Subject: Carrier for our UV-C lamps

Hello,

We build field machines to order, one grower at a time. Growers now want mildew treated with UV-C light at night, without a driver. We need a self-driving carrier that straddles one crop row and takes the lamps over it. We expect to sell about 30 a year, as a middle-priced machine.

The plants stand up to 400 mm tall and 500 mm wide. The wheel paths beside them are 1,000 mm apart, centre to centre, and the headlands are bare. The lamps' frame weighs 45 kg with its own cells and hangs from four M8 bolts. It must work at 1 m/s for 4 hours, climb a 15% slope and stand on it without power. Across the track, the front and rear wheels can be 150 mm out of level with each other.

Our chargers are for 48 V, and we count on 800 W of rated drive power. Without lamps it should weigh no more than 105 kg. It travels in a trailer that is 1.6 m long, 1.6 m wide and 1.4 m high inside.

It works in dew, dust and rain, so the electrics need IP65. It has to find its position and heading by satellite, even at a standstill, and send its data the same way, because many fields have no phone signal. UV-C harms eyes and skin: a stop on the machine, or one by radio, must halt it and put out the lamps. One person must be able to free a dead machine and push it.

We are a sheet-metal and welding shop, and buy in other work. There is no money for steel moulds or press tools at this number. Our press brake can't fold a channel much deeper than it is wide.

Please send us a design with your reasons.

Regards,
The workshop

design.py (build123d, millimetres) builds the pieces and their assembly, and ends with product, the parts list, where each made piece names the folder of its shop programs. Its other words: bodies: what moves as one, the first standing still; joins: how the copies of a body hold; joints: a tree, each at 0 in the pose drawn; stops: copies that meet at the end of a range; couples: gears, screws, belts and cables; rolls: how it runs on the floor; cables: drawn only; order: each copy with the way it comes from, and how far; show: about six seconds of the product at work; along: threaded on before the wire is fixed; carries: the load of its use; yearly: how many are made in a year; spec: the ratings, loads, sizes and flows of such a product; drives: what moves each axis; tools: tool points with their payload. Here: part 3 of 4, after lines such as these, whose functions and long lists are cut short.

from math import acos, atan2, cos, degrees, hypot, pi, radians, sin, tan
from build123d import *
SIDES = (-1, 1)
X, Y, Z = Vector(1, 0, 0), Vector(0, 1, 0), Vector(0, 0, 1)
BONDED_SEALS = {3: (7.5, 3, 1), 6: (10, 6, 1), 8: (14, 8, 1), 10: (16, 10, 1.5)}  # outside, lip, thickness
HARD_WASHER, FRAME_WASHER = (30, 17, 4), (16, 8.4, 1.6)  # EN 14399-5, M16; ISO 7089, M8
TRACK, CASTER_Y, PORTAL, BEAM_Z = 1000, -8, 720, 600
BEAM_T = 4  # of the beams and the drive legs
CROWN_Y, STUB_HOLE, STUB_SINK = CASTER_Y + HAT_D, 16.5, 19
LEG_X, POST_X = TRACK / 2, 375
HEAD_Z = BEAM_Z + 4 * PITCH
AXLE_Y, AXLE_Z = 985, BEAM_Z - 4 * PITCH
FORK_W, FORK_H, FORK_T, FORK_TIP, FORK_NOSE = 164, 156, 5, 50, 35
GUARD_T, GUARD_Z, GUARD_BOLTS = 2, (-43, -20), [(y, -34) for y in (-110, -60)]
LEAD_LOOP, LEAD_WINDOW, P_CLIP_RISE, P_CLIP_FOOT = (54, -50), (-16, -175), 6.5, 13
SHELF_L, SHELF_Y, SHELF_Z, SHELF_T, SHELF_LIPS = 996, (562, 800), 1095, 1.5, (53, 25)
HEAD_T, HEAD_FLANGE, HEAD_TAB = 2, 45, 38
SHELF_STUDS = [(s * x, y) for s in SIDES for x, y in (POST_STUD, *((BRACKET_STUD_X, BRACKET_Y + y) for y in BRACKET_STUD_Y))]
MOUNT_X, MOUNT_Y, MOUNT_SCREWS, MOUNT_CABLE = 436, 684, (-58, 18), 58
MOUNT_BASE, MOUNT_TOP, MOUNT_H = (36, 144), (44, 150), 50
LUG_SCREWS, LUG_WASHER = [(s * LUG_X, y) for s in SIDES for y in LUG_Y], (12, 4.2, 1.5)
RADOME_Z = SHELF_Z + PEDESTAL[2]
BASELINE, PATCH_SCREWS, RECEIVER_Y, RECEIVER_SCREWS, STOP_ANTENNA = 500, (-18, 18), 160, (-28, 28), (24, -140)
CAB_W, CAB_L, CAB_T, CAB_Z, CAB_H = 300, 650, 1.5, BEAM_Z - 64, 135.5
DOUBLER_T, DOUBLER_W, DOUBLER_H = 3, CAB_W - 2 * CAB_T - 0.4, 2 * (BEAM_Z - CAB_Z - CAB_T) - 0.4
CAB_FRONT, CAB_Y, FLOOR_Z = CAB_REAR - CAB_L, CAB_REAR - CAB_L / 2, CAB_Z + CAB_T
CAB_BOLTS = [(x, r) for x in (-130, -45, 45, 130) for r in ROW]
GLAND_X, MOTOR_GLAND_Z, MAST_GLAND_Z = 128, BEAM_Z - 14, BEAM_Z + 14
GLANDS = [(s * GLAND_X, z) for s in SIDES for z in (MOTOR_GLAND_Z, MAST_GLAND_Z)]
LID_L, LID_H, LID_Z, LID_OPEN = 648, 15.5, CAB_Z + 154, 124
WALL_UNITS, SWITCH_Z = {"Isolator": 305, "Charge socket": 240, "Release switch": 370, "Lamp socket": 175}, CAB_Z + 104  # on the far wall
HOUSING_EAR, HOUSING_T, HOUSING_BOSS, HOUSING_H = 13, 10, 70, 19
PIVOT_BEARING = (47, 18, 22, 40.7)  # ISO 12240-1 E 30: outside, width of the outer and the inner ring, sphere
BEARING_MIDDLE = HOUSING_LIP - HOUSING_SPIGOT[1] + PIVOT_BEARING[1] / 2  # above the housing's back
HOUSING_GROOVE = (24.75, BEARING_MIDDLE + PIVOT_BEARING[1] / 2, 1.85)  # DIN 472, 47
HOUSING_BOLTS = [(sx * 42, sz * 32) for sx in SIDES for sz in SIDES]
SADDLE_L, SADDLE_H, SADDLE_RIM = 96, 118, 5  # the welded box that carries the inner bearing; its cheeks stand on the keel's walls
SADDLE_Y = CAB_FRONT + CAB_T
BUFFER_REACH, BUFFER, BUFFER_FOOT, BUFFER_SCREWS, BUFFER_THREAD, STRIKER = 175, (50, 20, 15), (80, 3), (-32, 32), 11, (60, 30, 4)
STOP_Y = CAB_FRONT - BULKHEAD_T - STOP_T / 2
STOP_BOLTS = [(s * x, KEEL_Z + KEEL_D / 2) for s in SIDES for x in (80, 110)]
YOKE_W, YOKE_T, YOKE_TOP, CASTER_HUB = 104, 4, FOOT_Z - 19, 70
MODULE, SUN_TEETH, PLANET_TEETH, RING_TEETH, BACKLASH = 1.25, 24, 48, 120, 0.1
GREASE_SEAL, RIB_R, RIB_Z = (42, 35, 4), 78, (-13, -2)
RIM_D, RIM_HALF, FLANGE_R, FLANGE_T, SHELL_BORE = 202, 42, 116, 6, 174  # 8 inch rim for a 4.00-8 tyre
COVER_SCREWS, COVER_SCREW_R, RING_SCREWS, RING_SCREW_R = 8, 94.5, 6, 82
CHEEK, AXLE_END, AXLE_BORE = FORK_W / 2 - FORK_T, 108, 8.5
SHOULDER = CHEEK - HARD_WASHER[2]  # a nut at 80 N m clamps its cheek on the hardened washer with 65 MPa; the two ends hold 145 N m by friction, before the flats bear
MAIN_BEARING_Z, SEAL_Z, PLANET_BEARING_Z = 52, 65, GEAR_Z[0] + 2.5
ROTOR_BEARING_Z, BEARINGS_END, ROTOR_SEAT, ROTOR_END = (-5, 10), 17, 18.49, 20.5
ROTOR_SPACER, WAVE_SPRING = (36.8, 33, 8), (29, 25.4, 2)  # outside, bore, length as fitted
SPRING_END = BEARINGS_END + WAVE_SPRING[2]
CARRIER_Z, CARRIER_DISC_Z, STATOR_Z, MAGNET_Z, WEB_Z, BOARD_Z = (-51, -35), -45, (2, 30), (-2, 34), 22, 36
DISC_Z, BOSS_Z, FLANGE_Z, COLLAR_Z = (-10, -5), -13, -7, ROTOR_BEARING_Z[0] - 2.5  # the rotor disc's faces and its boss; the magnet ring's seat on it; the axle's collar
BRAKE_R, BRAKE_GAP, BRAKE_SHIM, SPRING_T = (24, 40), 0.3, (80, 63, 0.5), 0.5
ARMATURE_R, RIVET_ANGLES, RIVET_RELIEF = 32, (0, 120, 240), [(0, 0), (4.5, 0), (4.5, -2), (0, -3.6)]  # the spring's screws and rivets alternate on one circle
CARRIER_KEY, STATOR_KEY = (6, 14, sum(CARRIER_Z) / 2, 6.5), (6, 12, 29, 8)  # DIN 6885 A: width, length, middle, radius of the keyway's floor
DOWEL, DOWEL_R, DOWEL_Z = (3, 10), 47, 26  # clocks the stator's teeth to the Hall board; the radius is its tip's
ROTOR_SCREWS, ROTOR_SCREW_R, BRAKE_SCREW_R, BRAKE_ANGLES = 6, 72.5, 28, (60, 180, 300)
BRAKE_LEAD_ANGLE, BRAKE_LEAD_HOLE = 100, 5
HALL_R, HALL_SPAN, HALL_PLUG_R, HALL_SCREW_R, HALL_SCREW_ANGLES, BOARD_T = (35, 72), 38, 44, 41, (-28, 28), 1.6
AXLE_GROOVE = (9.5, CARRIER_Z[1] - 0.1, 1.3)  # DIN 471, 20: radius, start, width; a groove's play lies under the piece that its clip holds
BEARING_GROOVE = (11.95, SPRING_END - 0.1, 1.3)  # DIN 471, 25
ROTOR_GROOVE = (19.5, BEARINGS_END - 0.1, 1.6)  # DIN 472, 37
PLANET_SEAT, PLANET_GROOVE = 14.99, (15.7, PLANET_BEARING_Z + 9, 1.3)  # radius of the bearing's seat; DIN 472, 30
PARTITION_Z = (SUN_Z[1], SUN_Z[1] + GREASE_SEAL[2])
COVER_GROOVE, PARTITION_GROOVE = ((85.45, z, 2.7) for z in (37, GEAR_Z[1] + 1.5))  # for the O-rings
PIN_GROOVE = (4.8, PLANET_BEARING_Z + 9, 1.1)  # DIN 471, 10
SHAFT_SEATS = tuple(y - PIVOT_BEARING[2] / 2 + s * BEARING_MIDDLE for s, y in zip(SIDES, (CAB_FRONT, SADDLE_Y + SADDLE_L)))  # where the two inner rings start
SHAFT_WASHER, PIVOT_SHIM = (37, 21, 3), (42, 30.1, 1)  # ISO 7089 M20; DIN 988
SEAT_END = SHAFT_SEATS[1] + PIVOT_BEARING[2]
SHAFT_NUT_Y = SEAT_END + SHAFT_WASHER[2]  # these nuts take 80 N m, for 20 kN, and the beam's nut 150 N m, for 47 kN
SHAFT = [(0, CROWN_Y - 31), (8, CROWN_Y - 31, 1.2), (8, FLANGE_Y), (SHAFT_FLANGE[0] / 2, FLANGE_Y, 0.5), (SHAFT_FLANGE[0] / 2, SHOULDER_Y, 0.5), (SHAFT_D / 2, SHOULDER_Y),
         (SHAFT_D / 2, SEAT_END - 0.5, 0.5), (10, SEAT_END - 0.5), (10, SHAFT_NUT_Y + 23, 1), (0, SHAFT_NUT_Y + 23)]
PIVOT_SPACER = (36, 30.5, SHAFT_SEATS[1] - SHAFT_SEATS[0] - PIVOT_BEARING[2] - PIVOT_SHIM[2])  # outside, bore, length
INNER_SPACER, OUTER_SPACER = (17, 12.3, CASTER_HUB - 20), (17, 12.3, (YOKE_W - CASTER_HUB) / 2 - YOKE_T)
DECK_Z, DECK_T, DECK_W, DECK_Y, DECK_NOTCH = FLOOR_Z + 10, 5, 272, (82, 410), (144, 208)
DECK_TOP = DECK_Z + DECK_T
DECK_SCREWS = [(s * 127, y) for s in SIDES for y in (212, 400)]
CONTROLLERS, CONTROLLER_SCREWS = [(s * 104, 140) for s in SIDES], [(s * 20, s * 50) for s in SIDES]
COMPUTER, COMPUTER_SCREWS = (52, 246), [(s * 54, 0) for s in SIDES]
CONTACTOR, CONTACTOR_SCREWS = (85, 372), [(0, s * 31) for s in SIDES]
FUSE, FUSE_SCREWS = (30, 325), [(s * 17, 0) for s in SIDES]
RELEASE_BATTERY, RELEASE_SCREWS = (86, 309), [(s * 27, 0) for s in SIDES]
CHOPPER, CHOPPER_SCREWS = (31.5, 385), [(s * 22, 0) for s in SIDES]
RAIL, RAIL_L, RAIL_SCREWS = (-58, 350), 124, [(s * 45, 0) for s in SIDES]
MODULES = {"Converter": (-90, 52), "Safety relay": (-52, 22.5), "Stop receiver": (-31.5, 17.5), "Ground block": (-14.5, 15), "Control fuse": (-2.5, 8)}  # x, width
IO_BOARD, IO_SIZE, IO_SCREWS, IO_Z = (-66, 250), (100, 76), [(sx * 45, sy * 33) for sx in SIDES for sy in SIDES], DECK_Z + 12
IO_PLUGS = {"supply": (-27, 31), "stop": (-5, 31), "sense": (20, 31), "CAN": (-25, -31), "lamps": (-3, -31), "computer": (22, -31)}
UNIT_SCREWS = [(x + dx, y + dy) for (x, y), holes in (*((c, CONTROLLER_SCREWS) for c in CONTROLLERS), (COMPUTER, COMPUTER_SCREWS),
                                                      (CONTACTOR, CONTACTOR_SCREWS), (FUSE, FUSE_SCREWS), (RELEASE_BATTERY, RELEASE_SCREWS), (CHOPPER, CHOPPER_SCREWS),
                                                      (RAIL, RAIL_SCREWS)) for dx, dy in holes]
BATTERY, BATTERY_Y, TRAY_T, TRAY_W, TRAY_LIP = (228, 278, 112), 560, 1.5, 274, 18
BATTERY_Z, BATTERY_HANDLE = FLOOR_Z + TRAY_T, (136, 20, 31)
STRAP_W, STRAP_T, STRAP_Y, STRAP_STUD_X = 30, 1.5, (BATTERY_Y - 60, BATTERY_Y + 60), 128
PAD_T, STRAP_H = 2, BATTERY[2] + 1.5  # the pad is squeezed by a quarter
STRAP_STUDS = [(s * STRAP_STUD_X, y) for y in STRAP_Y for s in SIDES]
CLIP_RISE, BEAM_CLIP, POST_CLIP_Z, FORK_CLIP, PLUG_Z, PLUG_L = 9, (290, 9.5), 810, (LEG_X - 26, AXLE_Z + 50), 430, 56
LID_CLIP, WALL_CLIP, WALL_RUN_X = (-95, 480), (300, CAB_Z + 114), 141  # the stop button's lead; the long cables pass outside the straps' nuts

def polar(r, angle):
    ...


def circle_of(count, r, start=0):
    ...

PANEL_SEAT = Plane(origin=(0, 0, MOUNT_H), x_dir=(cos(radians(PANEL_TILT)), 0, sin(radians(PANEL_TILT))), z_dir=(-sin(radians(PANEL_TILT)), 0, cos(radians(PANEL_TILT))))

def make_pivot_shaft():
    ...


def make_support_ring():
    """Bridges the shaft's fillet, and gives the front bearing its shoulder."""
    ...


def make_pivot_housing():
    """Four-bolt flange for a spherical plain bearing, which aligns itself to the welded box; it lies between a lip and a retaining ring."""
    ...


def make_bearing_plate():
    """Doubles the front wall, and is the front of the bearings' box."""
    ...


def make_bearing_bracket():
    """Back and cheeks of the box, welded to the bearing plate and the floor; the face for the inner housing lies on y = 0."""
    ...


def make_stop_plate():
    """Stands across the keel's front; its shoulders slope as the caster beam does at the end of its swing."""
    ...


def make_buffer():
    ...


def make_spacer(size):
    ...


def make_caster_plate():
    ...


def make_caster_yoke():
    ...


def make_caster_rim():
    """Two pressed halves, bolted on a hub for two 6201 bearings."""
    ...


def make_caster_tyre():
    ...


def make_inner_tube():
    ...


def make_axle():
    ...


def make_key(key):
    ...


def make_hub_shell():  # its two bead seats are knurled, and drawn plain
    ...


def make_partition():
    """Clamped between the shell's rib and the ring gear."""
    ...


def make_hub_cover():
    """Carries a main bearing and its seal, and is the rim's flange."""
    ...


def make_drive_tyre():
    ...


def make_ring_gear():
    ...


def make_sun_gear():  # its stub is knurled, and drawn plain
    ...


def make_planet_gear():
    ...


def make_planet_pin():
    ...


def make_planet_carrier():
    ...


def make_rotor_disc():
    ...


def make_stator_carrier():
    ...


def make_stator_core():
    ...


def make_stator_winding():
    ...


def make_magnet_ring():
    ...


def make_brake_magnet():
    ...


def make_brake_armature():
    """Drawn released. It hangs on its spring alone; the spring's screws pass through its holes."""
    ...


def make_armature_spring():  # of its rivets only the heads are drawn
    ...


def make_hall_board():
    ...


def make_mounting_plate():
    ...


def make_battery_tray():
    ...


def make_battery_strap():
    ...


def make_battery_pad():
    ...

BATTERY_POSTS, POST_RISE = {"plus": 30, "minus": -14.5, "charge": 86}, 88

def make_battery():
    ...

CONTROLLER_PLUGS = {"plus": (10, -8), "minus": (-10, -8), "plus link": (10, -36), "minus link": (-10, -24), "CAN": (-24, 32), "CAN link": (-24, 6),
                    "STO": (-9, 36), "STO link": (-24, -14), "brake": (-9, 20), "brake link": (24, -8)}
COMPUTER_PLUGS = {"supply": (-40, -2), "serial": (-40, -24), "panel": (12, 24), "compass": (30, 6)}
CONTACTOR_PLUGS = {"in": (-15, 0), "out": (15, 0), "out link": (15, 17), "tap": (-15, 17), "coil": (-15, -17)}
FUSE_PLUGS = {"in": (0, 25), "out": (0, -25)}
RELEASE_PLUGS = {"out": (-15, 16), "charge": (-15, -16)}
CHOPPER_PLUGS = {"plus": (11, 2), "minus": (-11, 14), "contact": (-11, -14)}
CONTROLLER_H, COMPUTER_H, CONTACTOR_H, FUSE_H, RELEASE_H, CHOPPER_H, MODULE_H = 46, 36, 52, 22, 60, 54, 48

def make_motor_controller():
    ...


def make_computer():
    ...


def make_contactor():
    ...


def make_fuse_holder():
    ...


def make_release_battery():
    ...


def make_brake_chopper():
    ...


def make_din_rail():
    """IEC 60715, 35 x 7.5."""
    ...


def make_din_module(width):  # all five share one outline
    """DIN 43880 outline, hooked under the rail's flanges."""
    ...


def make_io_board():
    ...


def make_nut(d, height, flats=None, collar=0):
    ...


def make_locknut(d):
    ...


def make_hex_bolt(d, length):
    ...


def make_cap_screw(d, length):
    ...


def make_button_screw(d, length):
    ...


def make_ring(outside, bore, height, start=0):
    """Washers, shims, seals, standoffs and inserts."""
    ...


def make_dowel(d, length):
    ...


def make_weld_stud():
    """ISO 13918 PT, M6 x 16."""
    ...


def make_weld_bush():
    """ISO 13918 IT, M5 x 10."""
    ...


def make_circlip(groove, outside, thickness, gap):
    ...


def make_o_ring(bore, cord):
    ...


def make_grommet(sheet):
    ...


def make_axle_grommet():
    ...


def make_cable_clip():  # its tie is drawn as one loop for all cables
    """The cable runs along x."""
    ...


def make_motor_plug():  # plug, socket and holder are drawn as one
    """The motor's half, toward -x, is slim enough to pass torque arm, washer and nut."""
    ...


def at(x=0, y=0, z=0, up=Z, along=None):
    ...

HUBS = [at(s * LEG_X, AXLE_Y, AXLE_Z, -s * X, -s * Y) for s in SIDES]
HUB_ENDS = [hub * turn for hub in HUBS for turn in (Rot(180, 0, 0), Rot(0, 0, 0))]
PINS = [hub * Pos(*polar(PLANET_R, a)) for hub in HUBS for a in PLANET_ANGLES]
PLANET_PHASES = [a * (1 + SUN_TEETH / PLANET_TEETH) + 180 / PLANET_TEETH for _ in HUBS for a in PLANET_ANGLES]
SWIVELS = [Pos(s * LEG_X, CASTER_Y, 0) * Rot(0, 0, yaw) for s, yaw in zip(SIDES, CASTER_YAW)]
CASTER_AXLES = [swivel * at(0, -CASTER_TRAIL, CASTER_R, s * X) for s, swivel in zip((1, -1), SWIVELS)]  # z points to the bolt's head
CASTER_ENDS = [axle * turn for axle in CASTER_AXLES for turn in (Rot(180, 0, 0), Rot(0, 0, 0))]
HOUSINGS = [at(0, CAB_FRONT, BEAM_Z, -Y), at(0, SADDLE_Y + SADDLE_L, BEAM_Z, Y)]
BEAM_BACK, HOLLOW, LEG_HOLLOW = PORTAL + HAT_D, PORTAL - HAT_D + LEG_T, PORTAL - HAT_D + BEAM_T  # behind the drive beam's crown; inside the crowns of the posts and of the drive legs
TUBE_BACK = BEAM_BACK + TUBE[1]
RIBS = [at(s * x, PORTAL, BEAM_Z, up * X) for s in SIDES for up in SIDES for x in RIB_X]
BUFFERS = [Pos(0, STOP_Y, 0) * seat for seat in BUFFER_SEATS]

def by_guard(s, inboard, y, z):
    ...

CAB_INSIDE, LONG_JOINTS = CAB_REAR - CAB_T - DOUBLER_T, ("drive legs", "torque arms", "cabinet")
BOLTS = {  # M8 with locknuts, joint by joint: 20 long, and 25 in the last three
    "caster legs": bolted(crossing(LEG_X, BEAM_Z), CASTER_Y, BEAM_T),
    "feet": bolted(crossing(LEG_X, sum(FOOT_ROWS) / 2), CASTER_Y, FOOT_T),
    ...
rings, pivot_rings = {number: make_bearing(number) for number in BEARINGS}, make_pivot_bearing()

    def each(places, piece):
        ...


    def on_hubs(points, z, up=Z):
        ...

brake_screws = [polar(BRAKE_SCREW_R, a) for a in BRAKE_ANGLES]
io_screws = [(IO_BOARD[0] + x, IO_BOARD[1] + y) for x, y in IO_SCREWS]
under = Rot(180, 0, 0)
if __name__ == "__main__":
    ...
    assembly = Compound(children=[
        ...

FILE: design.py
        *each([at(x, BEAM_BACK - BEAM_T, z, Y) for x, z in GLANDS], make_grommet(BEAM_T)),  # Grommet
        *each([at(s * MOUNT_X, MOUNT_Y + MOUNT_CABLE, SHELF_Z, -Z) for s in SIDES], make_grommet(SHELF_T + HEAD_T)),  # Shelf grommet
        *each([hub * Pos(0, 0, AXLE_END) for hub in HUBS], make_axle_grommet()),  # Axle grommet
        *each([at(s * BEAM_CLIP[0], TUBE_BACK, BEAM_Z + up * BEAM_CLIP[1], Y) for s in SIDES for up in SIDES]
              + [at(s * x, y, z, Y, Z) for s in SIDES for x, y, z in ((FORK_CLIP[0], PORTAL + FORK_T, FORK_CLIP[1]), (POST_X, HOLLOW, POST_CLIP_Z))]
              + [at(CAB_T - CAB_W / 2, *WALL_CLIP, X), at(*LID_CLIP, LID_Z - CAB_T, -Z)], make_cable_clip()),  # Cable clip
        *each([at(s * LEG_X, LEG_HOLLOW, PLUG_Z, Y, Z) for s in SIDES], make_motor_plug()),  # Motor plug

        Pos(0, SADDLE_Y, FLOOR_Z) * make_bearing_plate(),  # Bearing plate-1
        Pos(0, SADDLE_Y + SADDLE_L, FLOOR_Z) * make_bearing_bracket(),  # Bearing bracket-1
        Pos(0, STOP_Y, 0) * make_stop_plate(),  # Stop plate-1
        *each([at(x, CAB_FRONT, z, Y) for x, z in STOP_BOLTS], make_hex_bolt(8, 20)),  # Stop bolt
        *each(BUFFERS, make_buffer()),  # Buffer
        *each([buffer * Pos(x, 0, BUFFER_FOOT[1]) for buffer in BUFFERS for x in BUFFER_SCREWS], make_cap_screw(5, 12)),  # Buffer screw
        *each(HOUSINGS, make_pivot_housing()),  # Pivot housing
        *each([HOUSINGS[0] * Pos(*p, HOUSING_T) for p in HOUSING_BOLTS], make_ring(*BONDED_SEALS[10])),  # Housing bolt seal
        *each([h * Pos(*p, HOUSING_T + seal) for h, seal in zip(HOUSINGS, (BONDED_SEALS[10][2], 0)) for p in HOUSING_BOLTS], make_hex_bolt(10, 30)),  # Housing bolt
        *each([h * at(*p, -grip, -Z) for h, grip in zip(HOUSINGS, (CAB_T + DOUBLER_T, DOUBLER_T)) for p in HOUSING_BOLTS], make_locknut(10)),  # Housing nut
        *each([h * Pos(0, 0, BEARING_MIDDLE) for h in HOUSINGS], pivot_rings[0]),  # Pivot bearing inner ring
        *each([h * Pos(0, 0, BEARING_MIDDLE) for h in HOUSINGS], pivot_rings[1]),  # Pivot bearing outer ring
        *each([h * Pos(0, 0, HOUSING_GROOVE[1]) for h in HOUSINGS], make_circlip(42, 2 * HOUSING_GROOVE[0], 1.75, 8)),  # Pivot circlip
        at(0, 0, BEAM_Z, Y) * make_pivot_shaft(),  # Pivot shaft-1
        at(0, 0, BEAM_Z, Y) * make_support_ring(),  # Support ring-1
        at(0, SHAFT_SEATS[0] + PIVOT_BEARING[2], BEAM_Z, Y) * make_spacer(PIVOT_SPACER),  # Pivot spacer-1
        at(0, SHAFT_SEATS[1], BEAM_Z, -Y) * make_ring(*PIVOT_SHIM),  # Pivot shim-1
        at(0, SEAT_END, BEAM_Z, Y) * make_ring(*SHAFT_WASHER),  # Shaft washer-1
        *each([at(0, SHAFT_NUT_Y + y, BEAM_Z, Y) for y in (0, 10)], make_nut(20, 10)),  # Shaft nut
        at(0, CROWN_Y - BEAM_T - HARD_WASHER[2], BEAM_Z, -Y) * make_locknut(16),  # Beam nut-1
        *each([end * Pos(0, 0, SHOULDER) for end in HUB_ENDS] + [at(0, CROWN_Y - BEAM_T, BEAM_Z, -Y)], make_ring(*HARD_WASHER)),  # Hard washer
        *each([hub * at(0, 0, -FORK_W / 2, -Z) for hub in HUBS], make_ring(30, 17, 3)),  # Axle washer

        *each([Pos(s * LEG_X, CASTER_Y, 0) for s in SIDES], make_caster_plate()),  # Caster plate
        *each(SWIVELS, make_caster_yoke()),  # Caster yoke
        *each(CASTER_AXLES, make_caster_rim()),  # Caster rim
        *each(CASTER_AXLES, make_caster_tyre()),  # Caster tyre
        *each(CASTER_AXLES, make_inner_tube()),  # Inner tube
        *each([end * Pos(0, 0, INNER_SPACER[2] / 2) for end in CASTER_ENDS], rings[6201][0]),  # Caster bearing inner ring
        *each([end * Pos(0, 0, INNER_SPACER[2] / 2) for end in CASTER_ENDS], rings[6201][1]),  # Caster bearing outer ring
        *each([axle * Pos(0, 0, -INNER_SPACER[2] / 2) for axle in CASTER_AXLES], make_spacer(INNER_SPACER)),  # Inner spacer
        *each([end * Pos(0, 0, CASTER_HUB / 2) for end in CASTER_ENDS], make_spacer(OUTER_SPACER)),  # Outer spacer
        *each([axle * Pos(0, 0, YOKE_W / 2) for axle in CASTER_AXLES], make_hex_bolt(12, 120)),  # Caster axle
        *each([axle * at(0, 0, -YOKE_W / 2, -Z) for axle in CASTER_AXLES], make_locknut(12)),  # Caster nut

        *each(HUBS, make_axle()),  # Axle
        *each(HUBS, make_key(STATOR_KEY)),  # Stator key
        *each(HUBS, make_stator_carrier()),  # Stator carrier
        *each(on_hubs([(0, 0)], BOARD_Z), make_circlip(22, 28, 1.2, 3)),  # Stator circlip
        *each([hub * at(-DOWEL_R, 0, DOWEL_Z, X) for hub in HUBS], make_dowel(*DOWEL)),  # Stator dowel
        *each(HUBS, make_stator_core()),  # Stator core
        *each(HUBS, make_stator_winding()),  # Stator winding
        *each(HUBS, make_brake_magnet()),  # Brake magnet
        *each(on_hubs([(0, 0)], WEB_Z, -Z), make_ring(*BRAKE_SHIM)),  # Brake shim
        *each(on_hubs(brake_screws, BOARD_Z), make_cap_screw(4, 20)),  # Brake screw
        *each(on_hubs([(0, 0)], BOARD_Z), make_hall_board()),  # Hall board
        *each(on_hubs([polar(HALL_SCREW_R, a) for a in HALL_SCREW_ANGLES], BOARD_Z + BOARD_T) + [Pos(*p, IO_Z + BOARD_T) for p in io_screws], make_cap_screw(3, 6)),  # Board screw
        *each(HUBS, make_rotor_disc()),  # Rotor disc
        *each(HUBS, make_magnet_ring()),  # Magnet ring
        *each(on_hubs(circle_of(ROTOR_SCREWS, ROTOR_SCREW_R), DISC_Z[0], -Z), make_cap_screw(3, 10)),  # Rotor screw
        *each(HUBS, make_brake_armature()),  # Brake armature
        *each(HUBS, make_armature_spring()),  # Armature spring
        *each(on_hubs([polar(ARMATURE_R, a) for a in BRAKE_ANGLES], DISC_Z[1] + SPRING_T), make_button_screw(4, 8)),  # Armature screw
        *each(HUBS, make_sun_gear()),  # Sun gear
        *each([hub * Pos(0, 0, z) for hub in HUBS for z in ROTOR_BEARING_Z], rings[6805][0]),  # Rotor bearing inner ring
        *each([hub * Pos(0, 0, z) for hub in HUBS for z in ROTOR_BEARING_Z], rings[6805][1]),  # Rotor bearing outer ring
        *each(on_hubs([(0, 0)], ROTOR_BEARING_Z[1], -Z), make_spacer(ROTOR_SPACER)),  # Rotor spacer
        *each(on_hubs([(0, 0)], BEARINGS_END), make_ring(*WAVE_SPRING)),  # Wave spring
        *each(on_hubs([(0, 0)], SPRING_END), make_circlip(2 * BEARING_GROOVE[0], 29, 1.2, 3)),  # Bearing circlip
        *each(on_hubs([(0, 0)], BEARINGS_END), make_circlip(32.5, 2 * ROTOR_GROOVE[0], 1.5, 8)),  # Rotor circlip
        *each(on_hubs([(0, 0)], CARRIER_Z[1]), make_circlip(2 * AXLE_GROOVE[0], 24.2, 1.2, 3)),  # Axle circlip
        *each([hub * Rot(0, 0, a) for hub in HUBS for a in (0, 180)], make_key(CARRIER_KEY)),  # Carrier key
        *each(HUBS, make_planet_carrier()),  # Planet carrier
        *each(on_hubs([(0, 0)], -MAIN_BEARING_Z), make_ring(26, 20.1, 1)),  # Shim
        *each(PINS, make_planet_pin()),  # Planet pin
        *each([pin * Rot(0, 0, phase) for pin, phase in zip(PINS, PLANET_PHASES)], make_planet_gear()),  # Planet gear
        *each([pin * Pos(0, 0, PLANET_BEARING_Z) for pin in PINS], rings[6200][0]),  # Planet bearing inner ring
        *each([pin * Pos(0, 0, PLANET_BEARING_Z) for pin in PINS], rings[6200][1]),  # Planet bearing outer ring
        *each([pin * Pos(0, 0, PIN_GROOVE[1]) for pin in PINS], make_circlip(9.6, 13.2, 1, 2)),  # Planet circlip
        *each([pin * Pos(0, 0, PLANET_GROOVE[1]) for pin in PINS], make_circlip(25.4, 2 * PLANET_GROOVE[0], 1.2, 8)),  # Bore circlip
        *each([hub * Rot(0, 0, 180 / RING_TEETH) for hub in HUBS], make_hub_shell()),  # Hub shell
        *each([hub * Rot(0, 0, 180 / RING_TEETH) for hub in HUBS], make_ring_gear()),  # Ring gear
        *each(on_hubs(circle_of(RING_SCREWS, RING_SCREW_R, 180 / RING_TEETH), RIB_Z[1]), make_cap_screw(4, 25)),  # Ring screw
        *each([hub * Rot(0, 0, 180 / RING_TEETH) for hub in HUBS], make_partition()),  # Partition
        *each(on_hubs([(0, 0)], PARTITION_GROOVE[1] + PARTITION_GROOVE[2] / 2), make_o_ring(170.5, 2)),  # Partition O-ring
        *each(on_hubs([(0, 0)], PARTITION_Z[0]), make_ring(*GREASE_SEAL)),  # Grease seal
        *each([at(s * LEG_X, AXLE_Y, AXLE_Z, X) for s in SIDES], make_drive_tyre()),  # Drive tyre
        *each(covers := [hub * Rot(0, 0, 180 / RING_TEETH) * turn for hub in HUBS for turn in (under, Pos())], make_hub_cover()),  # Hub cover
        *each([c * Pos(0, 0, COVER_GROOVE[1] + COVER_GROOVE[2] / 2) for c in covers], make_o_ring(170.5, 2)),  # Cover O-ring
        *each([c * Pos(0, 0, MAIN_BEARING_Z) for c in covers], rings[6004][0]),  # Main bearing inner ring
        *each([c * Pos(0, 0, MAIN_BEARING_Z) for c in covers], rings[6004][1]),  # Main bearing outer ring
        *each([c * Pos(0, 0, SEAL_Z) for c in covers], make_ring(35, 20, 6)),  # Lip seal
        *each([c * Pos(*p, RIM_HALF + FLANGE_T) for c in covers for p in circle_of(COVER_SCREWS, COVER_SCREW_R)], make_cap_screw(5, 16)),  # Cover screw
        *each([end * Pos(0, 0, FORK_W / 2 + under_nut) for end, under_nut in zip(HUB_ENDS, (3, FORK_T) * 2)], make_locknut(16)),  # Axle nut

        *each([Pos(*p, FLOOR_Z) for p in DECK_SCREWS], make_weld_bush()),  # Plate standoff
        Pos(0, 0, DECK_Z) * make_mounting_plate(),  # Mounting plate-1
        *each([Pos(*p, DECK_TOP) for p in DECK_SCREWS], make_cap_screw(5, 12)),  # Plate screw
        *each([Pos(*p, DECK_TOP) for p in CONTROLLERS], make_motor_controller()),  # Motor controller
        Pos(*COMPUTER, DECK_TOP) * make_computer(),  # Computer-1
        Pos(*CONTACTOR, DECK_TOP) * make_contactor(),  # Contactor-1
        Pos(*FUSE, DECK_TOP) * make_fuse_holder(),  # Fuse holder-1
        Pos(*RELEASE_BATTERY, DECK_TOP) * make_release_battery(),  # Release battery-1
        Pos(*CHOPPER, DECK_TOP) * make_brake_chopper(),  # Brake chopper-1
        Pos(*RAIL, DECK_TOP) * make_din_rail(),  # DIN rail-1
        *each([Pos(*p, DECK_TOP + (1 if p in UNIT_SCREWS[-len(RAIL_SCREWS):] else 3)) for p in UNIT_SCREWS], make_cap_screw(4, 8)),  # Unit screw
        Pos(MODULES["Converter"][0], RAIL[1], DECK_TOP) * make_din_module(MODULES["Converter"][1]),  # Converter-1
        Pos(MODULES["Safety relay"][0], RAIL[1], DECK_TOP) * make_din_module(MODULES["Safety relay"][1]),  # Safety relay-1
        Pos(MODULES["Stop receiver"][0], RAIL[1], DECK_TOP) * make_din_module(MODULES["Stop receiver"][1]),  # Stop receiver-1
        Pos(MODULES["Ground block"][0], RAIL[1], DECK_TOP) * make_din_module(MODULES["Ground block"][1]),  # Ground block-1
        Pos(MODULES["Control fuse"][0], RAIL[1], DECK_TOP) * make_din_module(MODULES["Control fuse"][1]),  # Control fuse-1
        *each([Pos(*p, DECK_Z) for p in io_screws], make_ring(4.2, 3, 12)),  # Board standoff
        Pos(*IO_BOARD, IO_Z) * make_io_board(),  # IO board-1
        *each([Pos(*p, FLOOR_Z) for p in STRAP_STUDS], make_weld_stud()),  # Strap stud
        Pos(0, BATTERY_Y, FLOOR_Z) * make_battery_tray(),  # Battery tray-1
        Pos(0, BATTERY_Y, BATTERY_Z) * make_battery(),  # Battery-1
        *each([Pos(0, y, BATTERY_Z) for y in STRAP_Y], make_battery_strap()),  # Battery strap
        *each([Pos(0, y, BATTERY_Z + STRAP_H) for y in STRAP_Y], make_battery_pad()),  # Battery pad
    ])


# ======== Cables
# 48 V rail: battery (30 Ah, 60 A), 40 A fuse, isolator, contactor, both motor controllers (2 x 19 A peak), on 6 mm2; back through the ground block.
# The brake chopper lies across the controllers' side of the contactor, on 2.5 mm2. The pack is charged to 52 V; if it takes no current, the chopper holds the rail at 57 V,
# and burns the 230 J of a stop from full speed.
# 24 V rail: converter (100 W, 88 W drawn), fed ahead of the contactor through the 5 A fuse, for safety relay, stop receiver, I/O board, computer, brakes and release battery, on two-core 0.75 mm2.
# The computer feeds the panel antenna and the GNSS receiver through their data cables; the receiver feeds its two antennas through their coax.
# The stop receiver's coax reaches its antenna in the radome inside the right mast's cable, and is drawn only to that cable's two plugs
# Each controller reaches its motor by one cable: three phases of 1.5 mm2, Hall sensors and thermistor (5 V), and the brake (24 V, 0.7 A).
# Stop button and stop receiver open both channels of the safety relay. Its five contacts cut the contactor's coil, both controllers' safe torque off inputs,
# the brakes' 24 V, and the 24 V of each of the two lamp relays. The remote resets it, and only if the contactor's mirror contact shows that it has opened.
# The brakes are fed from the converter, through that contact and the release switch; a controller only switches their return, and tries its brake against the motor before each run.
# The isolator's early-break contact and the chopper's contact, which opens when it cuts in, lie in the safety relay's loop too. So if isolator, fuse or the pack's
# protection opens on a descent, contactor and brakes drop out, and a rolling motor can't hold them in through the converter.
# Turned to release, the key switch trips the safety relay and puts both coils on the release battery, whose lead passes the charge socket:
# while the spring-return grip is held there, the robot can be pushed, for 25 minutes in all, with a flat pack or a blown fuse.
# The I/O board commands the controllers over CAN, talks to the computer on RS-232, and watches the safety relay and the battery's voltage; each of its plugs fits one socket only.
# The lamps' frame brings its own cells, as part of the payload, and two force-guided relays in series. The lamp socket carries their coils, the beacon and their mirror contacts.
# Each coil has a safety contact, a fuse and a protected switch of its own. After a stop only the mirror contacts' 1 mA is live in that lead, so no pinch can hold a relay in.
# A lead of several cores, or a pair, is drawn as one, and without its lug or plug

def way(d, *corners, body="frame"):
    """Points and directions along straights, with a bend of up to five diameters' radius at each corner."""
    corners = [Vector(c) for c in corners]
    legs = [b - a for a, b in zip(corners, corners[1:])]
    halves = [tan(radians(a.get_angle(b)) / 2) for a, b in zip(legs, legs[1:])]
    room = [leg.length / max(a + b, 1e-9) for leg, a, b in zip(legs, [0] + halves, halves + [0])]
    stops = [(corners[0], legs[0])]
    for k, corner in enumerate(corners[1:-1]):
        back = halves[k] * min(5 * d, room[k], room[k + 1])
        stops += [(corner - legs[k].normalized() * back, legs[k]), (corner + legs[k + 1].normalized() * back, legs[k + 1])]
    stops.append((corners[-1], legs[-1]))
    return [[body, list(p), list(v.normalized())] for k, (p, v) in enumerate(stops) if k == 0 or (p - stops[k - 1][0]).length > 0.01]


def lead(d, finish, *corners):
    return {"d": d, "finish": finish + " plastic", "through": way(d, *corners)}


def arch(d, finish, a, b, rise):
    return lead(d, finish, a, (*a[:2], DECK_TOP + rise), (*b[:2], DECK_TOP + rise), b)


def plug(unit, plugs, height):
    return {name: (unit[0] + x, unit[1] + y, DECK_TOP + height + 6) for name, (x, y) in plugs.items()}


def terminal(module, x, y):
    return MODULES[module][0] + x, RAIL[1] + y, DECK_TOP + MODULE_H


def along_wall(s, z, clip_z):
    """Past the battery, through gland and grommet, and on to the clip behind the beam's tube."""
    x, behind = s * GLAND_X, TUBE_BACK + CLIP_RISE
    return (s * WALL_RUN_X, 450, z), (s * WALL_RUN_X, STRAP_Y[1] + 15, z), (x, CAB_INSIDE - 36, z), (x, behind + 16, z), (s * 195, behind + 16, z), (s * 255, behind, clip_z)


def motor_cables(s, hub):
    x, z, behind, leg, clip_z = s * GLAND_X, MOTOR_GLAND_Z, TUBE_BACK + CLIP_RISE, s * LEG_X, BEAM_Z - BEAM_CLIP[1]
    low, inside = GUARD_Z[1] + P_CLIP_RISE, lambda *p: tuple((hub * Pos(*p)).position)
    brake, splice = polar(BRAKE_SCREW_R, BRAKE_LEAD_ANGLE), 62
    hollow, fork = LEG_HOLLOW + CLIP_RISE, (s * FORK_CLIP[0], PORTAL + FORK_T + CLIP_RISE)
    return [lead(7.5, "black", (x, CONTROLLERS[0][1] + 44, z), (x, 400, z), *along_wall(s, z, clip_z), (leg, behind, clip_z), (leg, behind, z - 55), (leg, hollow, PLUG_Z + 60), (leg, hollow, PLUG_Z + PLUG_L / 2)),
            lead(7.5, "black", (leg, hollow, PLUG_Z - PLUG_L / 2), (leg, hollow, PLUG_Z - 55), (leg, fork[1], AXLE_Z + 130), (*fork, AXLE_Z + 90), (*fork, AXLE_Z + 15),
                 by_guard(s, LEAD_WINDOW[0], LEAD_WINDOW[1] - 50, low), by_guard(s, *LEAD_WINDOW, low), by_guard(s, *LEAD_LOOP, low), by_guard(s, LEAD_LOOP[0], 0, 0),
                 inside(0, 0, AXLE_END + 5), inside(0, 0, splice)),
            lead(3, "yellow", inside(-0.5, -1.8, splice), inside(-0.5, -1.8, 44), inside(26, -1.8, 44), inside(*polar(56, -70), 46), inside(*polar(56, -70), 34)),
            lead(2.4, "grey", inside(0, 1.2, splice), inside(0, 1.2, 45), inside(24, 1.2, 45), inside(30, 1.2, 41), inside(HALL_PLUG_R, 1.2, BOARD_Z + BOARD_T + 1.6)),
            lead(1.6, "red", inside(-1.2, 3, splice), inside(-1.2, 3, 45), inside(19, 3, 45), inside(19, 24, 47.5), inside(*brake, 47.5), inside(*brake, WEB_Z - BRAKE_SHIM[2]))]


def mast_cable(s, start, end):
    z, clip_z, behind, post, hole = MAST_GLAND_Z, BEAM_Z + BEAM_CLIP[1], TUBE_BACK + CLIP_RISE, s * POST_X, (s * MOUNT_X, MOUNT_Y + MOUNT_CABLE)
    return lead(6, "grey", *start, (s * GLAND_X, 405, z), *along_wall(s, z, clip_z), (post, behind, clip_z), (post, behind, z + 50),
                (post, HOLLOW + CLIP_RISE, POST_CLIP_Z - 60), (post, HOLLOW + CLIP_RISE, POST_CLIP_Z + 30), (post, hole[1] + 4, HEAD_Z - 80), (post, hole[1] + 4, HEAD_Z - 20),
                (*hole, HEAD_Z + 60), *[(hole[0], MOUNT_Y + y, height) for y, height in end])


LEFT, RIGHT = (plug(unit, CONTROLLER_PLUGS, CONTROLLER_H) for unit in CONTROLLERS)
PC, MAIN, FUSED = plug(COMPUTER, COMPUTER_PLUGS, COMPUTER_H), plug(CONTACTOR, CONTACTOR_PLUGS, CONTACTOR_H), plug(FUSE, FUSE_PLUGS, FUSE_H)
IO = plug(IO_BOARD, IO_PLUGS, IO_Z + BOARD_T - DECK_TOP - 6)
CELL = {name: (x, BATTERY_Y - BATTERY[1] / 2 - 4, BATTERY_Z + POST_RISE) for name, x in BATTERY_POSTS.items()}
ISOLATOR = [(CAB_W / 2 - 42, WALL_UNITS["Isolator"] + 5 * s, SWITCH_Z) for s in SIDES]
CHARGE, LAMPS = ((CAB_W / 2 - 28, WALL_UNITS[name], SWITCH_Z) for name in ("Charge socket", "Lamp socket"))
RELEASE = {name: (CAB_W / 2 - depth, WALL_UNITS["Release switch"], SWITCH_Z + 11) for name, depth in (("relay", 32), ("battery", 25), ("brakes", 18))}
SPARE, DUMP = plug(RELEASE_BATTERY, RELEASE_PLUGS, RELEASE_H), plug(CHOPPER, CHOPPER_PLUGS, CHOPPER_H)
ISOLATOR_CONTACT = (CAB_W / 2 - 30, WALL_UNITS["Isolator"], SWITCH_Z + 11)
GRIP = [(CAB_W / 2 - depth, WALL_UNITS["Charge socket"], SWITCH_Z + 11) for depth in (24, 18)]
GROUND, STOP_IN = terminal("Ground block", 0, 34), terminal("Safety relay", -7, -28)
LOOP_Z, WALL_LEAD_X = LID_Z - CAB_T - CLIP_RISE - 9, CAB_T + CLIP_RISE - CAB_W / 2
CABLES = [
    lead(6, "red", CELL["plus"], (*FUSED["in"][:2], CELL["plus"][2]), FUSED["in"]),
    lead(6, "red", FUSED["out"], (*FUSED["out"][:2], SWITCH_Z), ISOLATOR[0]),

    lead(6, "red", ISOLATOR[1], (MAIN["in"][0] + 11, *ISOLATOR[1][1:]), (MAIN["in"][0] + 11, MAIN["in"][1] - 32, SWITCH_Z), (*MAIN["in"][:2], SWITCH_Z), MAIN["in"]),
    arch(6, "red", MAIN["out"], RIGHT["plus"], 80),
    arch(6, "red", RIGHT["plus link"], LEFT["plus link"], 116),
    lead(6, "black", CELL["minus"], (*GROUND[:2], CELL["minus"][2]), GROUND),
    arch(6, "black", terminal("Ground block", 3, -40), RIGHT["minus"], 100),
    arch(6, "black", RIGHT["minus link"], LEFT["minus link"], 116),
    lead(5, "black", CHARGE, (92, *CHARGE[1:]), (92, 290, SWITCH_Z + 16), (88, 350, SWITCH_Z + 16), (CELL["charge"][0], 392, CELL["charge"][2]), CELL["charge"]),
    arch(4, "red", MAIN["out link"], DUMP["plus"], 76),
    arch(4, "black", DUMP["minus"], terminal("Ground block", 3, 42), 76),
    arch(3, "yellow", DUMP["contact"], terminal("Safety relay", 8, 42), 100),
    arch(3, "yellow", ISOLATOR_CONTACT, terminal("Safety relay", 8, -41), 122),
    arch(4, "red", MAIN["tap"], terminal("Control fuse", 0, 40), 88),
    arch(3, "red", terminal("Control fuse", 0, 28), terminal("Converter", -18, 42), 93),
    arch(3, "black", terminal("Stop receiver", -3, -41), PC["compass"], 70),
    arch(3, "black", terminal("Ground block", -4, 25), terminal("Converter", -10, 25), 74),
    arch(4, "blue", terminal("Converter", 12, 35), terminal("Safety relay", 0, 35), 66),
    arch(4, "blue", terminal("Converter", 8, 41), terminal("Stop receiver", 0, 41), 81),
    arch(4, "blue", terminal("Converter", -8, -38), IO["supply"], 68),
    arch(4, "blue", terminal("Converter", 12, -30), PC["supply"], 88),
    arch(3, "yellow", terminal("Stop receiver", 2, -27), terminal("Safety relay", 0, -27), 60),
    arch(3, "yellow", terminal("Safety relay", 6, -34), MAIN["coil"], 110),
    arch(3, "yellow", terminal("Safety relay", -4, -41), IO["stop"], 62),
    arch(3, "yellow", terminal("Safety relay", -9, -35), LEFT["STO"], 98),
    arch(3, "yellow", LEFT["STO link"], RIGHT["STO link"], 114),
    arch(3, "orange", terminal("Safety relay", 7, 29), RELEASE["relay"], 109),
    arch(3, "orange", RELEASE["brakes"], RIGHT["brake"], 114),
    arch(3, "orange", RIGHT["brake link"], LEFT["brake link"], 114),
    arch(3, "orange", SPARE["out"], GRIP[0], 109),
    arch(3, "orange", GRIP[1], RELEASE["battery"], 109),
    arch(3, "blue", terminal("Converter", 16, -43), SPARE["charge"], 108),
    lead(3, "blue", LAMPS, (100, *LAMPS[1:]), (*IO["lamps"][:2], SWITCH_Z), IO["lamps"]),
    arch(3, "red", terminal("Converter", -18, -28), IO["sense"], 78),
    arch(4, "violet", IO["CAN"], LEFT["CAN"], 70),
    arch(4, "violet", LEFT["CAN link"], RIGHT["CAN link"], 114),
    arch(4, "grey", IO["computer"], PC["serial"], 62),
    {"d": 4, "finish": "yellow plastic", "through": [  # the stop button's lead lies in a loop between its clips, 50 longer than the open lid needs
        *way(4, (-11, CAB_Y, LOOP_Z + 9), (-26, CAB_Y, LOOP_Z + 9), (-26, LID_CLIP[1] + 36, LOOP_Z + 9), (LID_CLIP[0] - 24, LID_CLIP[1] + 36, LOOP_Z + 9),
             (LID_CLIP[0] - 24, LID_CLIP[1], LOOP_Z + 9), (LID_CLIP[0] + 8, LID_CLIP[1], LOOP_Z + 9), body="lid"),
        *way(4, (-46, LID_CLIP[1] - 40, LOOP_Z), (-46, CAB_Y - 10, LOOP_Z), (WALL_LEAD_X + 10, WALL_CLIP[0] + 55, LOOP_Z), (WALL_LEAD_X, WALL_CLIP[0] + 25, WALL_CLIP[1]), (WALL_LEAD_X, WALL_CLIP[0] - 30, WALL_CLIP[1]),
             (-100, WALL_CLIP[0] - 30, LOOP_Z), (-100, STOP_IN[1], LOOP_Z), (*STOP_IN[:2], LOOP_Z), STOP_IN)]},
    *[cable for s, hub in zip(SIDES, HUBS) for cable in motor_cables(s, hub)],
    mast_cable(-1, [PC["panel"], (*PC["panel"][:2], DECK_TOP + 112), (-GLAND_X, PC["panel"][1] + 20, DECK_TOP + 112), (-GLAND_X, 380, MAST_GLAND_Z)], [(MOUNT_CABLE, SHELF_Z + MOUNT_H)]),
    mast_cable(1, [PC["compass"], (*PC["compass"][:2], MAST_GLAND_Z), (GLAND_X, 290, MAST_GLAND_Z)], [(y, RADOME_Z + z) for y, z in ((MOUNT_CABLE, 31), (MOUNT_CABLE + 28, 31), (RECEIVER_Y - 42, 11), (RECEIVER_Y - 32, 11))]),
    *[lead(3, "black", *[(MOUNT_X + x, MOUNT_Y + y, RADOME_Z + 9) for x, y in coax]) for coax in (
        ((0, RECEIVER_Y + 32), (0, BASELINE / 2 - 32)),
        ((-16, RECEIVER_Y - 32), (-16, 0), (0, -100), (0, 32 - BASELINE / 2)),
        ((16, RECEIVER_Y - 32), (16, STOP_ANTENNA[1] + 36)))],
]


# ======== Product

def made(folder, material, finish):
    return {"folder": folder, "material": material, "finish": finish}


def bought(name, finish, grams=None, **more):
    return {"bought": name, "finish": finish, **({"grams": grams} if grams else {}), **more}


def tapped(d, pitch, points, start, end):
    return [{"male": False, "d": d, "pitch": pitch, "from": [*p, start], "to": [*p, end]} for p in points]


def threaded(d, pitch, start, end):
    return [{"male": True, "d": d, "pitch": pitch, "from": [0, 0, start], "to": [0, 0, end]}]


def nth(piece, *numbers):
    return [f"{piece}-{n}" for n in numbers]


def span(piece, count, group=0):
    """The copies of a piece that belong to one of several like groups."""
    return nth(piece, *range(group * count + 1, (group + 1) * count + 1))


def frame_bolts(joint, side=None):
    names = list(BOLTS)
    first, count = sum(len(BOLTS[name]) for name in names[:names.index(joint)]), len(BOLTS[joint])
    numbers = range(first + 1, first + count + 1)
    numbers = numbers if side is None else numbers[side * count // 2:(side + 1) * count // 2]
    short = sum(len(BOLTS[name]) for name in names if name not in LONG_JOINTS)
    return [f"Frame bolt-{n}" if n <= short else f"Long bolt-{n - short}" for n in numbers], nth("Frame nut", *numbers)


def put(copies, source, travel):
    return {"put": [copies] if isinstance(copies, str) else copies, "from": list(source), "travel": travel}


def lower(copies, source, travel):
    """Down into the cabinet, then along to its place."""
    return {"put": [copies] if isinstance(copies, str) else copies, "path": [list(source * travel), list(Z * 170)]}


def first(*copies):
    return {"put": list(copies)}


def bolt_up(joint, source, side=None):
    bolts, nuts = frame_bolts(joint, side)
    return [put(bolts, source, 28), put(nuts, -source, 18)]


def group(name, steps, source, travel):
    return [{"group": name, "steps": steps}, put("@" + name, source, travel)]


def bearing(name, n):
    return [f"{name} bearing inner ring-{n}", f"{name} bearing outer ring-{n}"]


def hub_steps(k):
    """A hub motor, built on its axle: u points to the cable end, v to the keyways."""
    n, u, v = k + 1, -SIDES[k] * X, -SIDES[k] * Y
    one = lambda piece: f"{piece}-{n}"
    rotor = [first(one("Rotor disc")), put(one("Sun gear"), -u, 20), put([one("Armature spring"), one("Brake armature")], u, 30), put(span("Armature screw", 3, k), u, 15),
             put(one("Magnet ring"), u, 30), put(span("Rotor screw", ROTOR_SCREWS, k), -u, 15)]
    stator = [first(one("Stator carrier")), put(one("Stator dowel"), -v, 12), put(one("Brake shim"), -u, 25), put(one("Brake magnet"), -u, 25), put(span("Brake screw", 3, k), u, 25),
              put([one("Stator core"), one("Stator winding")], -u, 40), put(one("Hall board"), u, 20), put(span("Board screw", 2, k), u, 12)]
    carrier = [first(one("Planet carrier")), put(span("Planet pin", 3, k), u, 20)]
    for j in range(3 * k + 1, 3 * k + 4):
        carrier += group(f"planet {j}", [first(f"Planet gear-{j}"), put(bearing("Planet", j), u, 20), put(f"Bore circlip-{j}", u, 10)], u, 25) + [put(f"Planet circlip-{j}", u, 10)]
    partition = [first(one("Partition")), put(one("Grease seal"), u, 10), put(one("Partition O-ring"), u, 10)]
    shell = [first(one("Hub shell")), *group(f"partition {n}", partition, -u, 40), put(one("Ring gear"), -u, 40), put(span("Ring screw", RING_SCREWS, k), u, 70), put(one("Drive tyre"), -u, 110)]

    def cover(j, out):
        parts = [first(f"Hub cover-{j}"), put(bearing("Main", j), -out, 30), put(f"Lip seal-{j}", out, 12), put(f"Cover O-ring-{j}", -out, 10)]
        return [*group(f"cover {j}", parts, out, 80), put(span("Cover screw", COVER_SCREWS, j - 1), out, 22), put(f"Hard washer-{j}", out, 40)]

    # The rotor rests on a fixture while its bearings slide down the axle and are pressed in by their outer rings. Only then is the stator let in, on a screw jig and guided by the axle.
    steps = [*rotor, put(one("Axle"), u, 135), put(bearing("Rotor", 2 * k + 1), u, 115), put(one("Rotor spacer"), u, 115), put(bearing("Rotor", 2 * k + 2), u, 115),
             put(one("Rotor circlip"), u, 100), put(one("Wave spring"), u, 100), put(one("Bearing circlip"), u, 100),
             put(one("Stator key"), v, 15), *group(f"stator {n}", stator, u, 120), put(one("Stator circlip"), u, 75),
             put(one("Axle circlip"), -u, 80), put(f"Carrier key-{2 * k + 1}", v, 15), put(f"Carrier key-{2 * k + 2}", -v, 15),
             *group(f"shell {n}", shell, -u, 170), *cover(2 * k + 2, u), *group(f"carrier {n}", carrier, -u, 100), put(one("Shim"), -u, 60), *cover(2 * k + 1, -u)]
    guard = [first(f"{('Left', 'Right')[k]} cable guard-1"), put(one("P-clip"), Z, 15), put(one("Clip screw"), Z, 15), put(one("Clip nut"), -Z, 12)]
    return [*group(f"guard {n}", guard, u, 20), put(span("Guard bolt", 2, k), u, 20), put(span("Guard nut", 2, k), -u, 15),
            put(frame_bolts("torque arms", k)[0], -u, 30), *group(f"hub {n}", steps + [put(one("Axle grommet"), u, 12)], Y, 240), put(one("Torque arm"), u, 35), put(frame_bolts("torque arms", k)[1], u, 18),
            put(one("Axle washer"), -u, 35), put(f"Axle nut-{2 * k + 1}", -u, 30), put(f"Axle nut-{2 * k + 2}", u, 30)]


def caster_steps(k):
    n, head = k + 1, CASTER_AXLES[k].z_axis.direction
    bolts, nuts = frame_bolts("casters", k)
    wheel = [first(f"Caster rim-{n}", f"Caster tyre-{n}", f"Inner tube-{n}"), put(bearing("Caster", 2 * k + 1), -head, 20), put(f"Inner spacer-{n}", head, 70),
             put(bearing("Caster", 2 * k + 2), head, 20), put(f"Outer spacer-{2 * k + 1}", -head, 10), put(f"Outer spacer-{2 * k + 2}", head, 10)]
    return [first(f"Foot-{n}"), put([f"Caster plate-{n}", f"Caster yoke-{n}"], -Z, 30), put(nuts[0::2], -Y, 30), put(nuts[1::2], Y, 30),
            put(span("Frame washer", 4, 6 + k), Z, 160), put(bolts, Z, 160),
            *group(f"caster wheel {n}", wheel, -Z, 160),
            put(f"Caster axle-{n}", head, 125), put(f"Caster nut-{n}", -head, 20)]


def housing_steps(k):
    out, name = SIDES[k] * Y, f"housing {k + 1}"
    bring = lower if k else put
    return [{"group": name, "steps": [first(f"Pivot housing-{k + 1}"), put(bearing("Pivot", k + 1), out, 28), put(f"Pivot circlip-{k + 1}", out, 10)]}, bring("@" + name, out, 54),
            *([] if k else [put(span("Housing bolt seal", 4), out, 10)]), bring(span("Housing bolt", 4, k), out, 34), lower(span("Housing nut", 4, k), -out, 24)]


def lock_steps(n):
    return [put([f"Lock body-{n}", f"Lock spindle-{n}"], Z, 30), put(f"Gland nut-{n}", -Z, 30), put(f"Lock cam-{n}", -Z, 10), put(f"Cam screw-{n}", -Z, 15)]


SEAT_UP = PANEL_SEAT.z_dir
ORDER = [
    first("Drive beam-1"), put(span("Torque tube", 2), Y, 25), put(span("Beam gusset", len(RIBS)), Y, 60), put(span("Grommet", 4), Y, 15), put(span("Cable clip", 4), Y, 15),
    put(span("Drive leg", 2), -Y, 50), put(span("Frame washer", 8), Y, 10), put(span("Frame washer", 8, 1), -Y, 10), *bolt_up("drive legs", Y),
    put(span("Post", 2), -Y, 50), *bolt_up("posts", Y),
    *[step for n, s in zip((1, 2), SIDES) for step in group(f"fork {n}", [first(f"Outer cheek-{n}"), put(f"Inner cheek-{n}", -s * X, 20)], Y, 40)], *bolt_up("forks", Y),
    put(span("Cable clip", 4, 1) + span("Motor plug", 2), Y, 50),
    *group("cabinet", [
        first("Cabinet shell-1"), put("Keel-1", -Z, 20), put("Keel cap-1", Y, 15),
        *group("front wall", [first("Front wall-1"), put("Bearing plate-1", Y, 15)], -Y, 20), put("Bulkhead-1", -Y, 15), put("Bearing bracket-1", Y, 110),
        *group("rear wall", [first("Rear wall-1"), put("Doubler-1", Y, 15), put("Doubler-2", -Y, 20)], Y, 20), put(span("Hinge knuckle", 2), -X, 15),
        put(span("Plate standoff", 4) + span("Strap stud", 4), Z, 20), *[{"put": span("Gland", 2, k), "path": [[0, -26, 0], [-10 * s, 0, 0], [0, 0, 150]]} for k, s in enumerate(SIDES)],
        put(nth("Gland nut", 3, 4, 5, 6), Y, 15),
        put("Stop plate-1", -Y, 25), put(span("Stop bolt", len(STOP_BOLTS)), Y, 24),
        *[put(copies, seat.z_axis.direction, 15) for k, seat in enumerate(BUFFERS) for copies in (f"Buffer-{k + 1}", span("Buffer screw", 2, k))],
        *housing_steps(0)], -Y, 40),
    lower(span("Wall bolt seal", len(CAB_BOLTS)), -Y, 28), lower(frame_bolts("cabinet")[0], -Y, 52), put(span("Frame washer", 8, 2), Y, 14), put(frame_bolts("cabinet")[1], Y, 18),
    *hub_steps(0), *hub_steps(1),
    *group("caster portal", [
        first("Caster beam-1"), put("Crown plate-1", Y, 15), put(span("Torque tube", 2, 1), Y, 25), put(span("Tube cap", 2), Y, 20), put(span("Striker", 2), Y, 35),
        put("Pivot shaft-1", Y, 45), put("Hard washer-5", -Y, 40), put("Beam nut-1", -Y, 35), put("Support ring-1", Y, 165),
        put(span("Caster leg", 2), -Y, 50), *bolt_up("caster legs", Y),
        *[step for k in (0, 1) for step in group(f"caster {k + 1}", caster_steps(k), -Z, 150)], *bolt_up("feet", Y)], -Y, 200),
    lower("Pivot spacer-1", Y, 145), lower("Pivot shim-1", Y, 50), *housing_steps(1), lower("Shaft washer-1", Y, 30), lower("Shaft nut-1", Y, 30), lower("Shaft nut-2", Y, 20),
    {"put": ["Battery tray-1"], "path": [[0, 0, 17], [0, -28, 0], [0, 0, 150]]},
    *group("electrics", [
        first("Mounting plate-1"), put(span("Board standoff", 4), -Z, 15), put(span("Motor controller", 2) + ["Computer-1", "Contactor-1", "Fuse holder-1", "Release battery-1", "Brake chopper-1", "DIN rail-1"], Z, 20),
        put(span("Unit screw", len(UNIT_SCREWS)), Z, 15), put([f"{name}-1" for name in MODULES], Z, 20), put("IO board-1", Z, 20), put(span("Board screw", 4, 1), Z, 12)], Z, 160),
    put(span("Plate screw", 4), Z, 150), lower("Cable clip-9", X, 25), put([f"{name}-1" for name in WALL_UNITS], X, 50), lower(nth("Panel nut", 2, 3, 4, 5), -X, 50),
    put("Battery-1", Z, 160), *[step for n in (1, 2) for step in group(f"strap {n}", [first(f"Battery strap-{n}"), put(f"Battery pad-{n}", -Z, 10)], Z, 160)],
    put(span("Small locknut", 4, 1), Z, 150),
    *group("lid", [
        first("Lid-1"), put(span("Hinge knuckle", 2, 1), -X, 15), put(["Lid gasket-1", "Cable clip-10"], -Z, 20), *lock_steps(1), *lock_steps(2),
        put(["Stop switch-1", "Stop button-1"], Z, 50), put("Panel nut-1", -Z, 45),
        put(span("Lid bolt seal", 4), -Z, 10), put(span("Lid bolt", 4), -Z, 25), put(span("Lid washer", 4), Z, 22), put(span("Small locknut", 4), Z, 22)], Z, 60),
    put(span("Hinge pin", 2), -Y, 45), put(span("Hinge clip", 2), -X, 12),
    put(["Left head plate-1", "Right head plate-1"], Y, 50), *bolt_up("heads", Y),
    *[step for k, (name, s) in enumerate(zip(("Left", "Right"), SIDES)) for step in (put(f"{name} shelf bracket-1", s * X, 40), *bolt_up("brackets", s * X, k))],
    *group("shelf", [first("Shelf-1"), put(span("Shelf stud", len(SHELF_STUDS)), Z, 15)], Z, 60), put(span("Shelf nut", len(SHELF_STUDS)), -Z, 190),
    put(span("Shelf grommet", 2), -Z, 15),
    *group("panel", [first("Panel mount-1"), put(span("Mount insert", 2), -Z, 15), put("Panel antenna-1", SEAT_UP, 20), put(span("Panel screw", 2), -SEAT_UP, 14)], Z, 30),
    *group("compass", [
        first("Pedestal-1"), put(span("Mount insert", 2, 1), -Z, 15), put(span("Pedestal insert", 4), Z, 12),
        *group("ground plane", [first("Radome base-1"), put(span("GNSS antenna", 2) + ["GNSS receiver-1", "Stop antenna-1"], Z, 20), put(span("Antenna screw seal", 6), -Z, 10),
                                put(span("Antenna screw", 6), -Z, 12), put("Gland-5", -Z, 20), put("Gland nut-7", Z, 15)], Z, 30),
        put(span("Radome screw seal", 4), Z, 10), put(span("Radome screw", 4), Z, 15), put("Radome gasket-1", Z, 25)], Z, 30),
    put(span("Mount screw", 4), -Z, 190),
    *group("dome", [first("Radome-1"), put(span("Radome lug", len(LUG_SCREWS)), -Z, 30), put(span("Lug insert", len(LUG_SCREWS)), -Z, 12)], Z, 50),
    put(span("Lug screw seal", len(LUG_SCREWS)), -Z, 10), put(span("Lug screw", len(LUG_SCREWS)), -Z, 15),
]

STAINLESS, STEEL, GALVANISED, ALLOY = "stainless steel 304", "steel DC01", "galvanised steel DX51D", "aluminium 6061-T6"
BRUSHED, BRIGHT, ZINC, CABINET, BLACK = "#8e9094 stainless steel", "stainless steel", "zinc steel", "#cdd8e4 paint", "black plastic"
BRAKE_HOLES, PANEL_THREAD = [polar(BRAKE_SCREW_R, a) for a in BRAKE_ANGLES], (22, 1.5)
CASTER_RIG, CASTER_WHEEL = "swivel caster rig for a 260 mm wheel, 136 kg", "pneumatic wheel 4.10/3.50-4 on a bolted steel rim"
STATOR, LOCK = "frameless outer-rotor motor stator 134 x 28, 48 V 400 W, 9.6 N m at 400 rpm", "quarter-turn cabinet lock M16, double bit, with gasket, IP65"
BRAKE, ARMATURE = "power-off permanent-magnet brake 80, 24 V 16 W, 12 N m", "armature riveted to its diaphragm spring, for the brake 80"
SPHERICAL = "spherical plain bearing GE30 UK-2RS, 30 x 47 x 22, sealed"
STOP = "emergency stop button 22 mm, latching, two NC contacts, 24 V, IP65"
PIECES = {
    **{name: made(name.lower().replace(" ", "_"), STAINLESS, BRUSHED) for name in (
        "Drive beam", "Caster beam", "Caster leg", "Drive leg", "Post", "Foot", "Outer cheek", "Inner cheek", "Torque arm", "Left head plate", "Right head plate", "Left shelf bracket", "Right shelf bracket",
        "Shelf", "Lock cam", "Torque tube", "Beam gusset", "Crown plate", "Striker", "Left cable guard", "Right cable guard")},
    "Stop plate": made("stop_plate", ALLOY, "aluminium"),
    **{name: made(name.lower().replace(" ", "_"), STEEL, CABINET) for name in ("Cabinet shell", "Front wall", "Rear wall", "Doubler", "Lid", "Keel", "Keel cap", "Bearing plate", "Bearing bracket")},
    **{name: made(name.lower().replace(" ", "_"), "mild steel S235", CABINET) for name in ("Hinge knuckle", "Bulkhead")},
    "Hinge pin": made("hinge_pin", "stainless steel 303", BRIGHT),
    "Lid gasket": made("lid_gasket", "foam", "black foam"),
    **{name: made(name.lower().replace(" ", "_"), GALVANISED, ZINC) for name in ("Battery tray", "Battery strap")},
    "Mounting plate": made("mounting_plate", "aluminium 5052-H32", "aluminium"),
    "Pivot shaft": {**made("pivot_shaft", "alloy steel 42CrMo4", ZINC), "threads": threaded(16, 2, SHAFT[0][1], CROWN_Y) + threaded(20, 1.5, SHAFT[-1][1], SHAFT_NUT_Y - 1)},
    "Pivot housing": made("pivot_housing", ALLOY, "aluminium"),
    **{name: made(name.lower().replace(" ", "_"), "stainless steel 303", BRIGHT) for name in ("Pivot spacer", "Support ring", "Inner spacer", "Outer spacer", "Rotor spacer")},
    "Axle": {**made("axle", "alloy steel 42CrMo4", ZINC), "threads": [t for s in SIDES for t in threaded(16, 1.5, s * AXLE_END, s * (CHEEK + 3))]},
    "Hub shell": made("hub_shell", ALLOY, "#1b1c20 paint"),
    "Hub cover": made("hub_cover", ALLOY, "#1b1c20 paint"),
    "Stator carrier": made("stator_carrier", ALLOY, "aluminium"),
    "Rotor disc": made("rotor_disc", ALLOY, "aluminium"),
    "Partition": made("partition", ALLOY, "aluminium"),
    "Sun gear": made("sun_gear", "case-hardening steel 16MnCr5", "blackened steel"),
    "Ring gear": made("ring_gear", "steel C45", "blackened steel"),
    "Planet carrier": made("planet_carrier", "steel C45", "blackened steel"),
    "Planet pin": made("planet_pin", "steel C45", "blackened steel"),
    "Planet gear": made("planet_gear", "case-hardening steel 16MnCr5", "blackened steel"),
    "Hall board": made("hall_board", "FR4", "green plastic"),
    "IO board": made("io_board", "FR4", "green plastic"),
    "Panel mount": made("panel_mount", "PA12", "#25282e plastic"),
    "Pedestal": made("pedestal", "PA12", "#e6ecf0 plastic"),
    "Radome": made("radome", "ASA", "#e2edf7 plastic"),
    "Radome lug": made("radome_lug", "ASA", "#e2edf7 plastic"),
    "Radome gasket": made("radome_gasket", "foam", "#e2edf7 foam"),
    "Radome base": made("radome_base", "aluminium 5052-H32", "#e2edf7 paint"),
    "Tube cap": made("tube_cap", STAINLESS, BRUSHED),

    "Drive tyre": bought("tractor-lug tyre 4.00-8, foam-filled, for a split rim", "black rubber", 3400, material="rubber NR"),
    "Stator core": bought(STATOR, "steel", 950, material="electrical steel M270-35A"),
    "Stator winding": bought(STATOR, "copper", 620, material="copper"),
    "Magnet ring": bought("frameless outer rotor 152 x 41, 20 poles", "steel", 1100, threads=tapped(3, 0.5, circle_of(ROTOR_SCREWS, ROTOR_SCREW_R), FLANGE_Z, FLANGE_Z + 8.5)),
    "Brake magnet": bought(BRAKE, "blackened steel", 540, threads=tapped(4, 0.7, BRAKE_HOLES, WEB_Z - BRAKE_SHIM[2], WEB_Z - 9)),
    "Brake armature": bought(ARMATURE, "steel", 110),
    "Armature spring": bought(ARMATURE, "blackened steel", 15),
    "Brake shim": bought("shim ring DIN 988 63 x 80 x 0.5", "steel"),  # picked from 0.3 to 0.7 to set the gap
    **{f"{name} bearing {ring} ring": {"bought": f"BEARING {number}"} for ring in ("inner", "outer")
       for name, number in (("Main", 6004), ("Planet", 6200), ("Caster", 6201), ("Rotor", 6805))},
    **{f"Pivot bearing {ring} ring": bought(SPHERICAL, "steel") for ring in ("inner", "outer")},
    "Pivot shim": bought("shim ring DIN 988 30 x 42 x 1", "steel"),  # picked to suit the welded box, so that the nuts strain neither bearing
    "Hard washer": bought("hardened washer EN 14399-5 M16, 17 x 30 x 4", ZINC),
    "Lip seal": bought("radial shaft seal 20 x 35 x 6", "black rubber", 7, material="rubber NBR"),
    "Grease seal": bought("radial shaft seal G 35 x 42 x 4", "black rubber", 4, material="rubber NBR"),
    **{name: {"bought": "ORING 170.5x2"} for name in ("Cover O-ring", "Partition O-ring")},
    "Wave spring": bought("crest-to-crest wave spring 25.4 x 29, free height 4, 150 N at 2", "steel", 2),
    "Pivot circlip": bought("earless stainless retaining ring for the groove DIN 472 47 x 1.75", BRIGHT),
    "Stator key": bought("parallel key DIN 6885 A 6 x 6 x 12", "steel"),
    "Carrier key": bought("parallel key DIN 6885 A 6 x 6 x 14", "steel"),
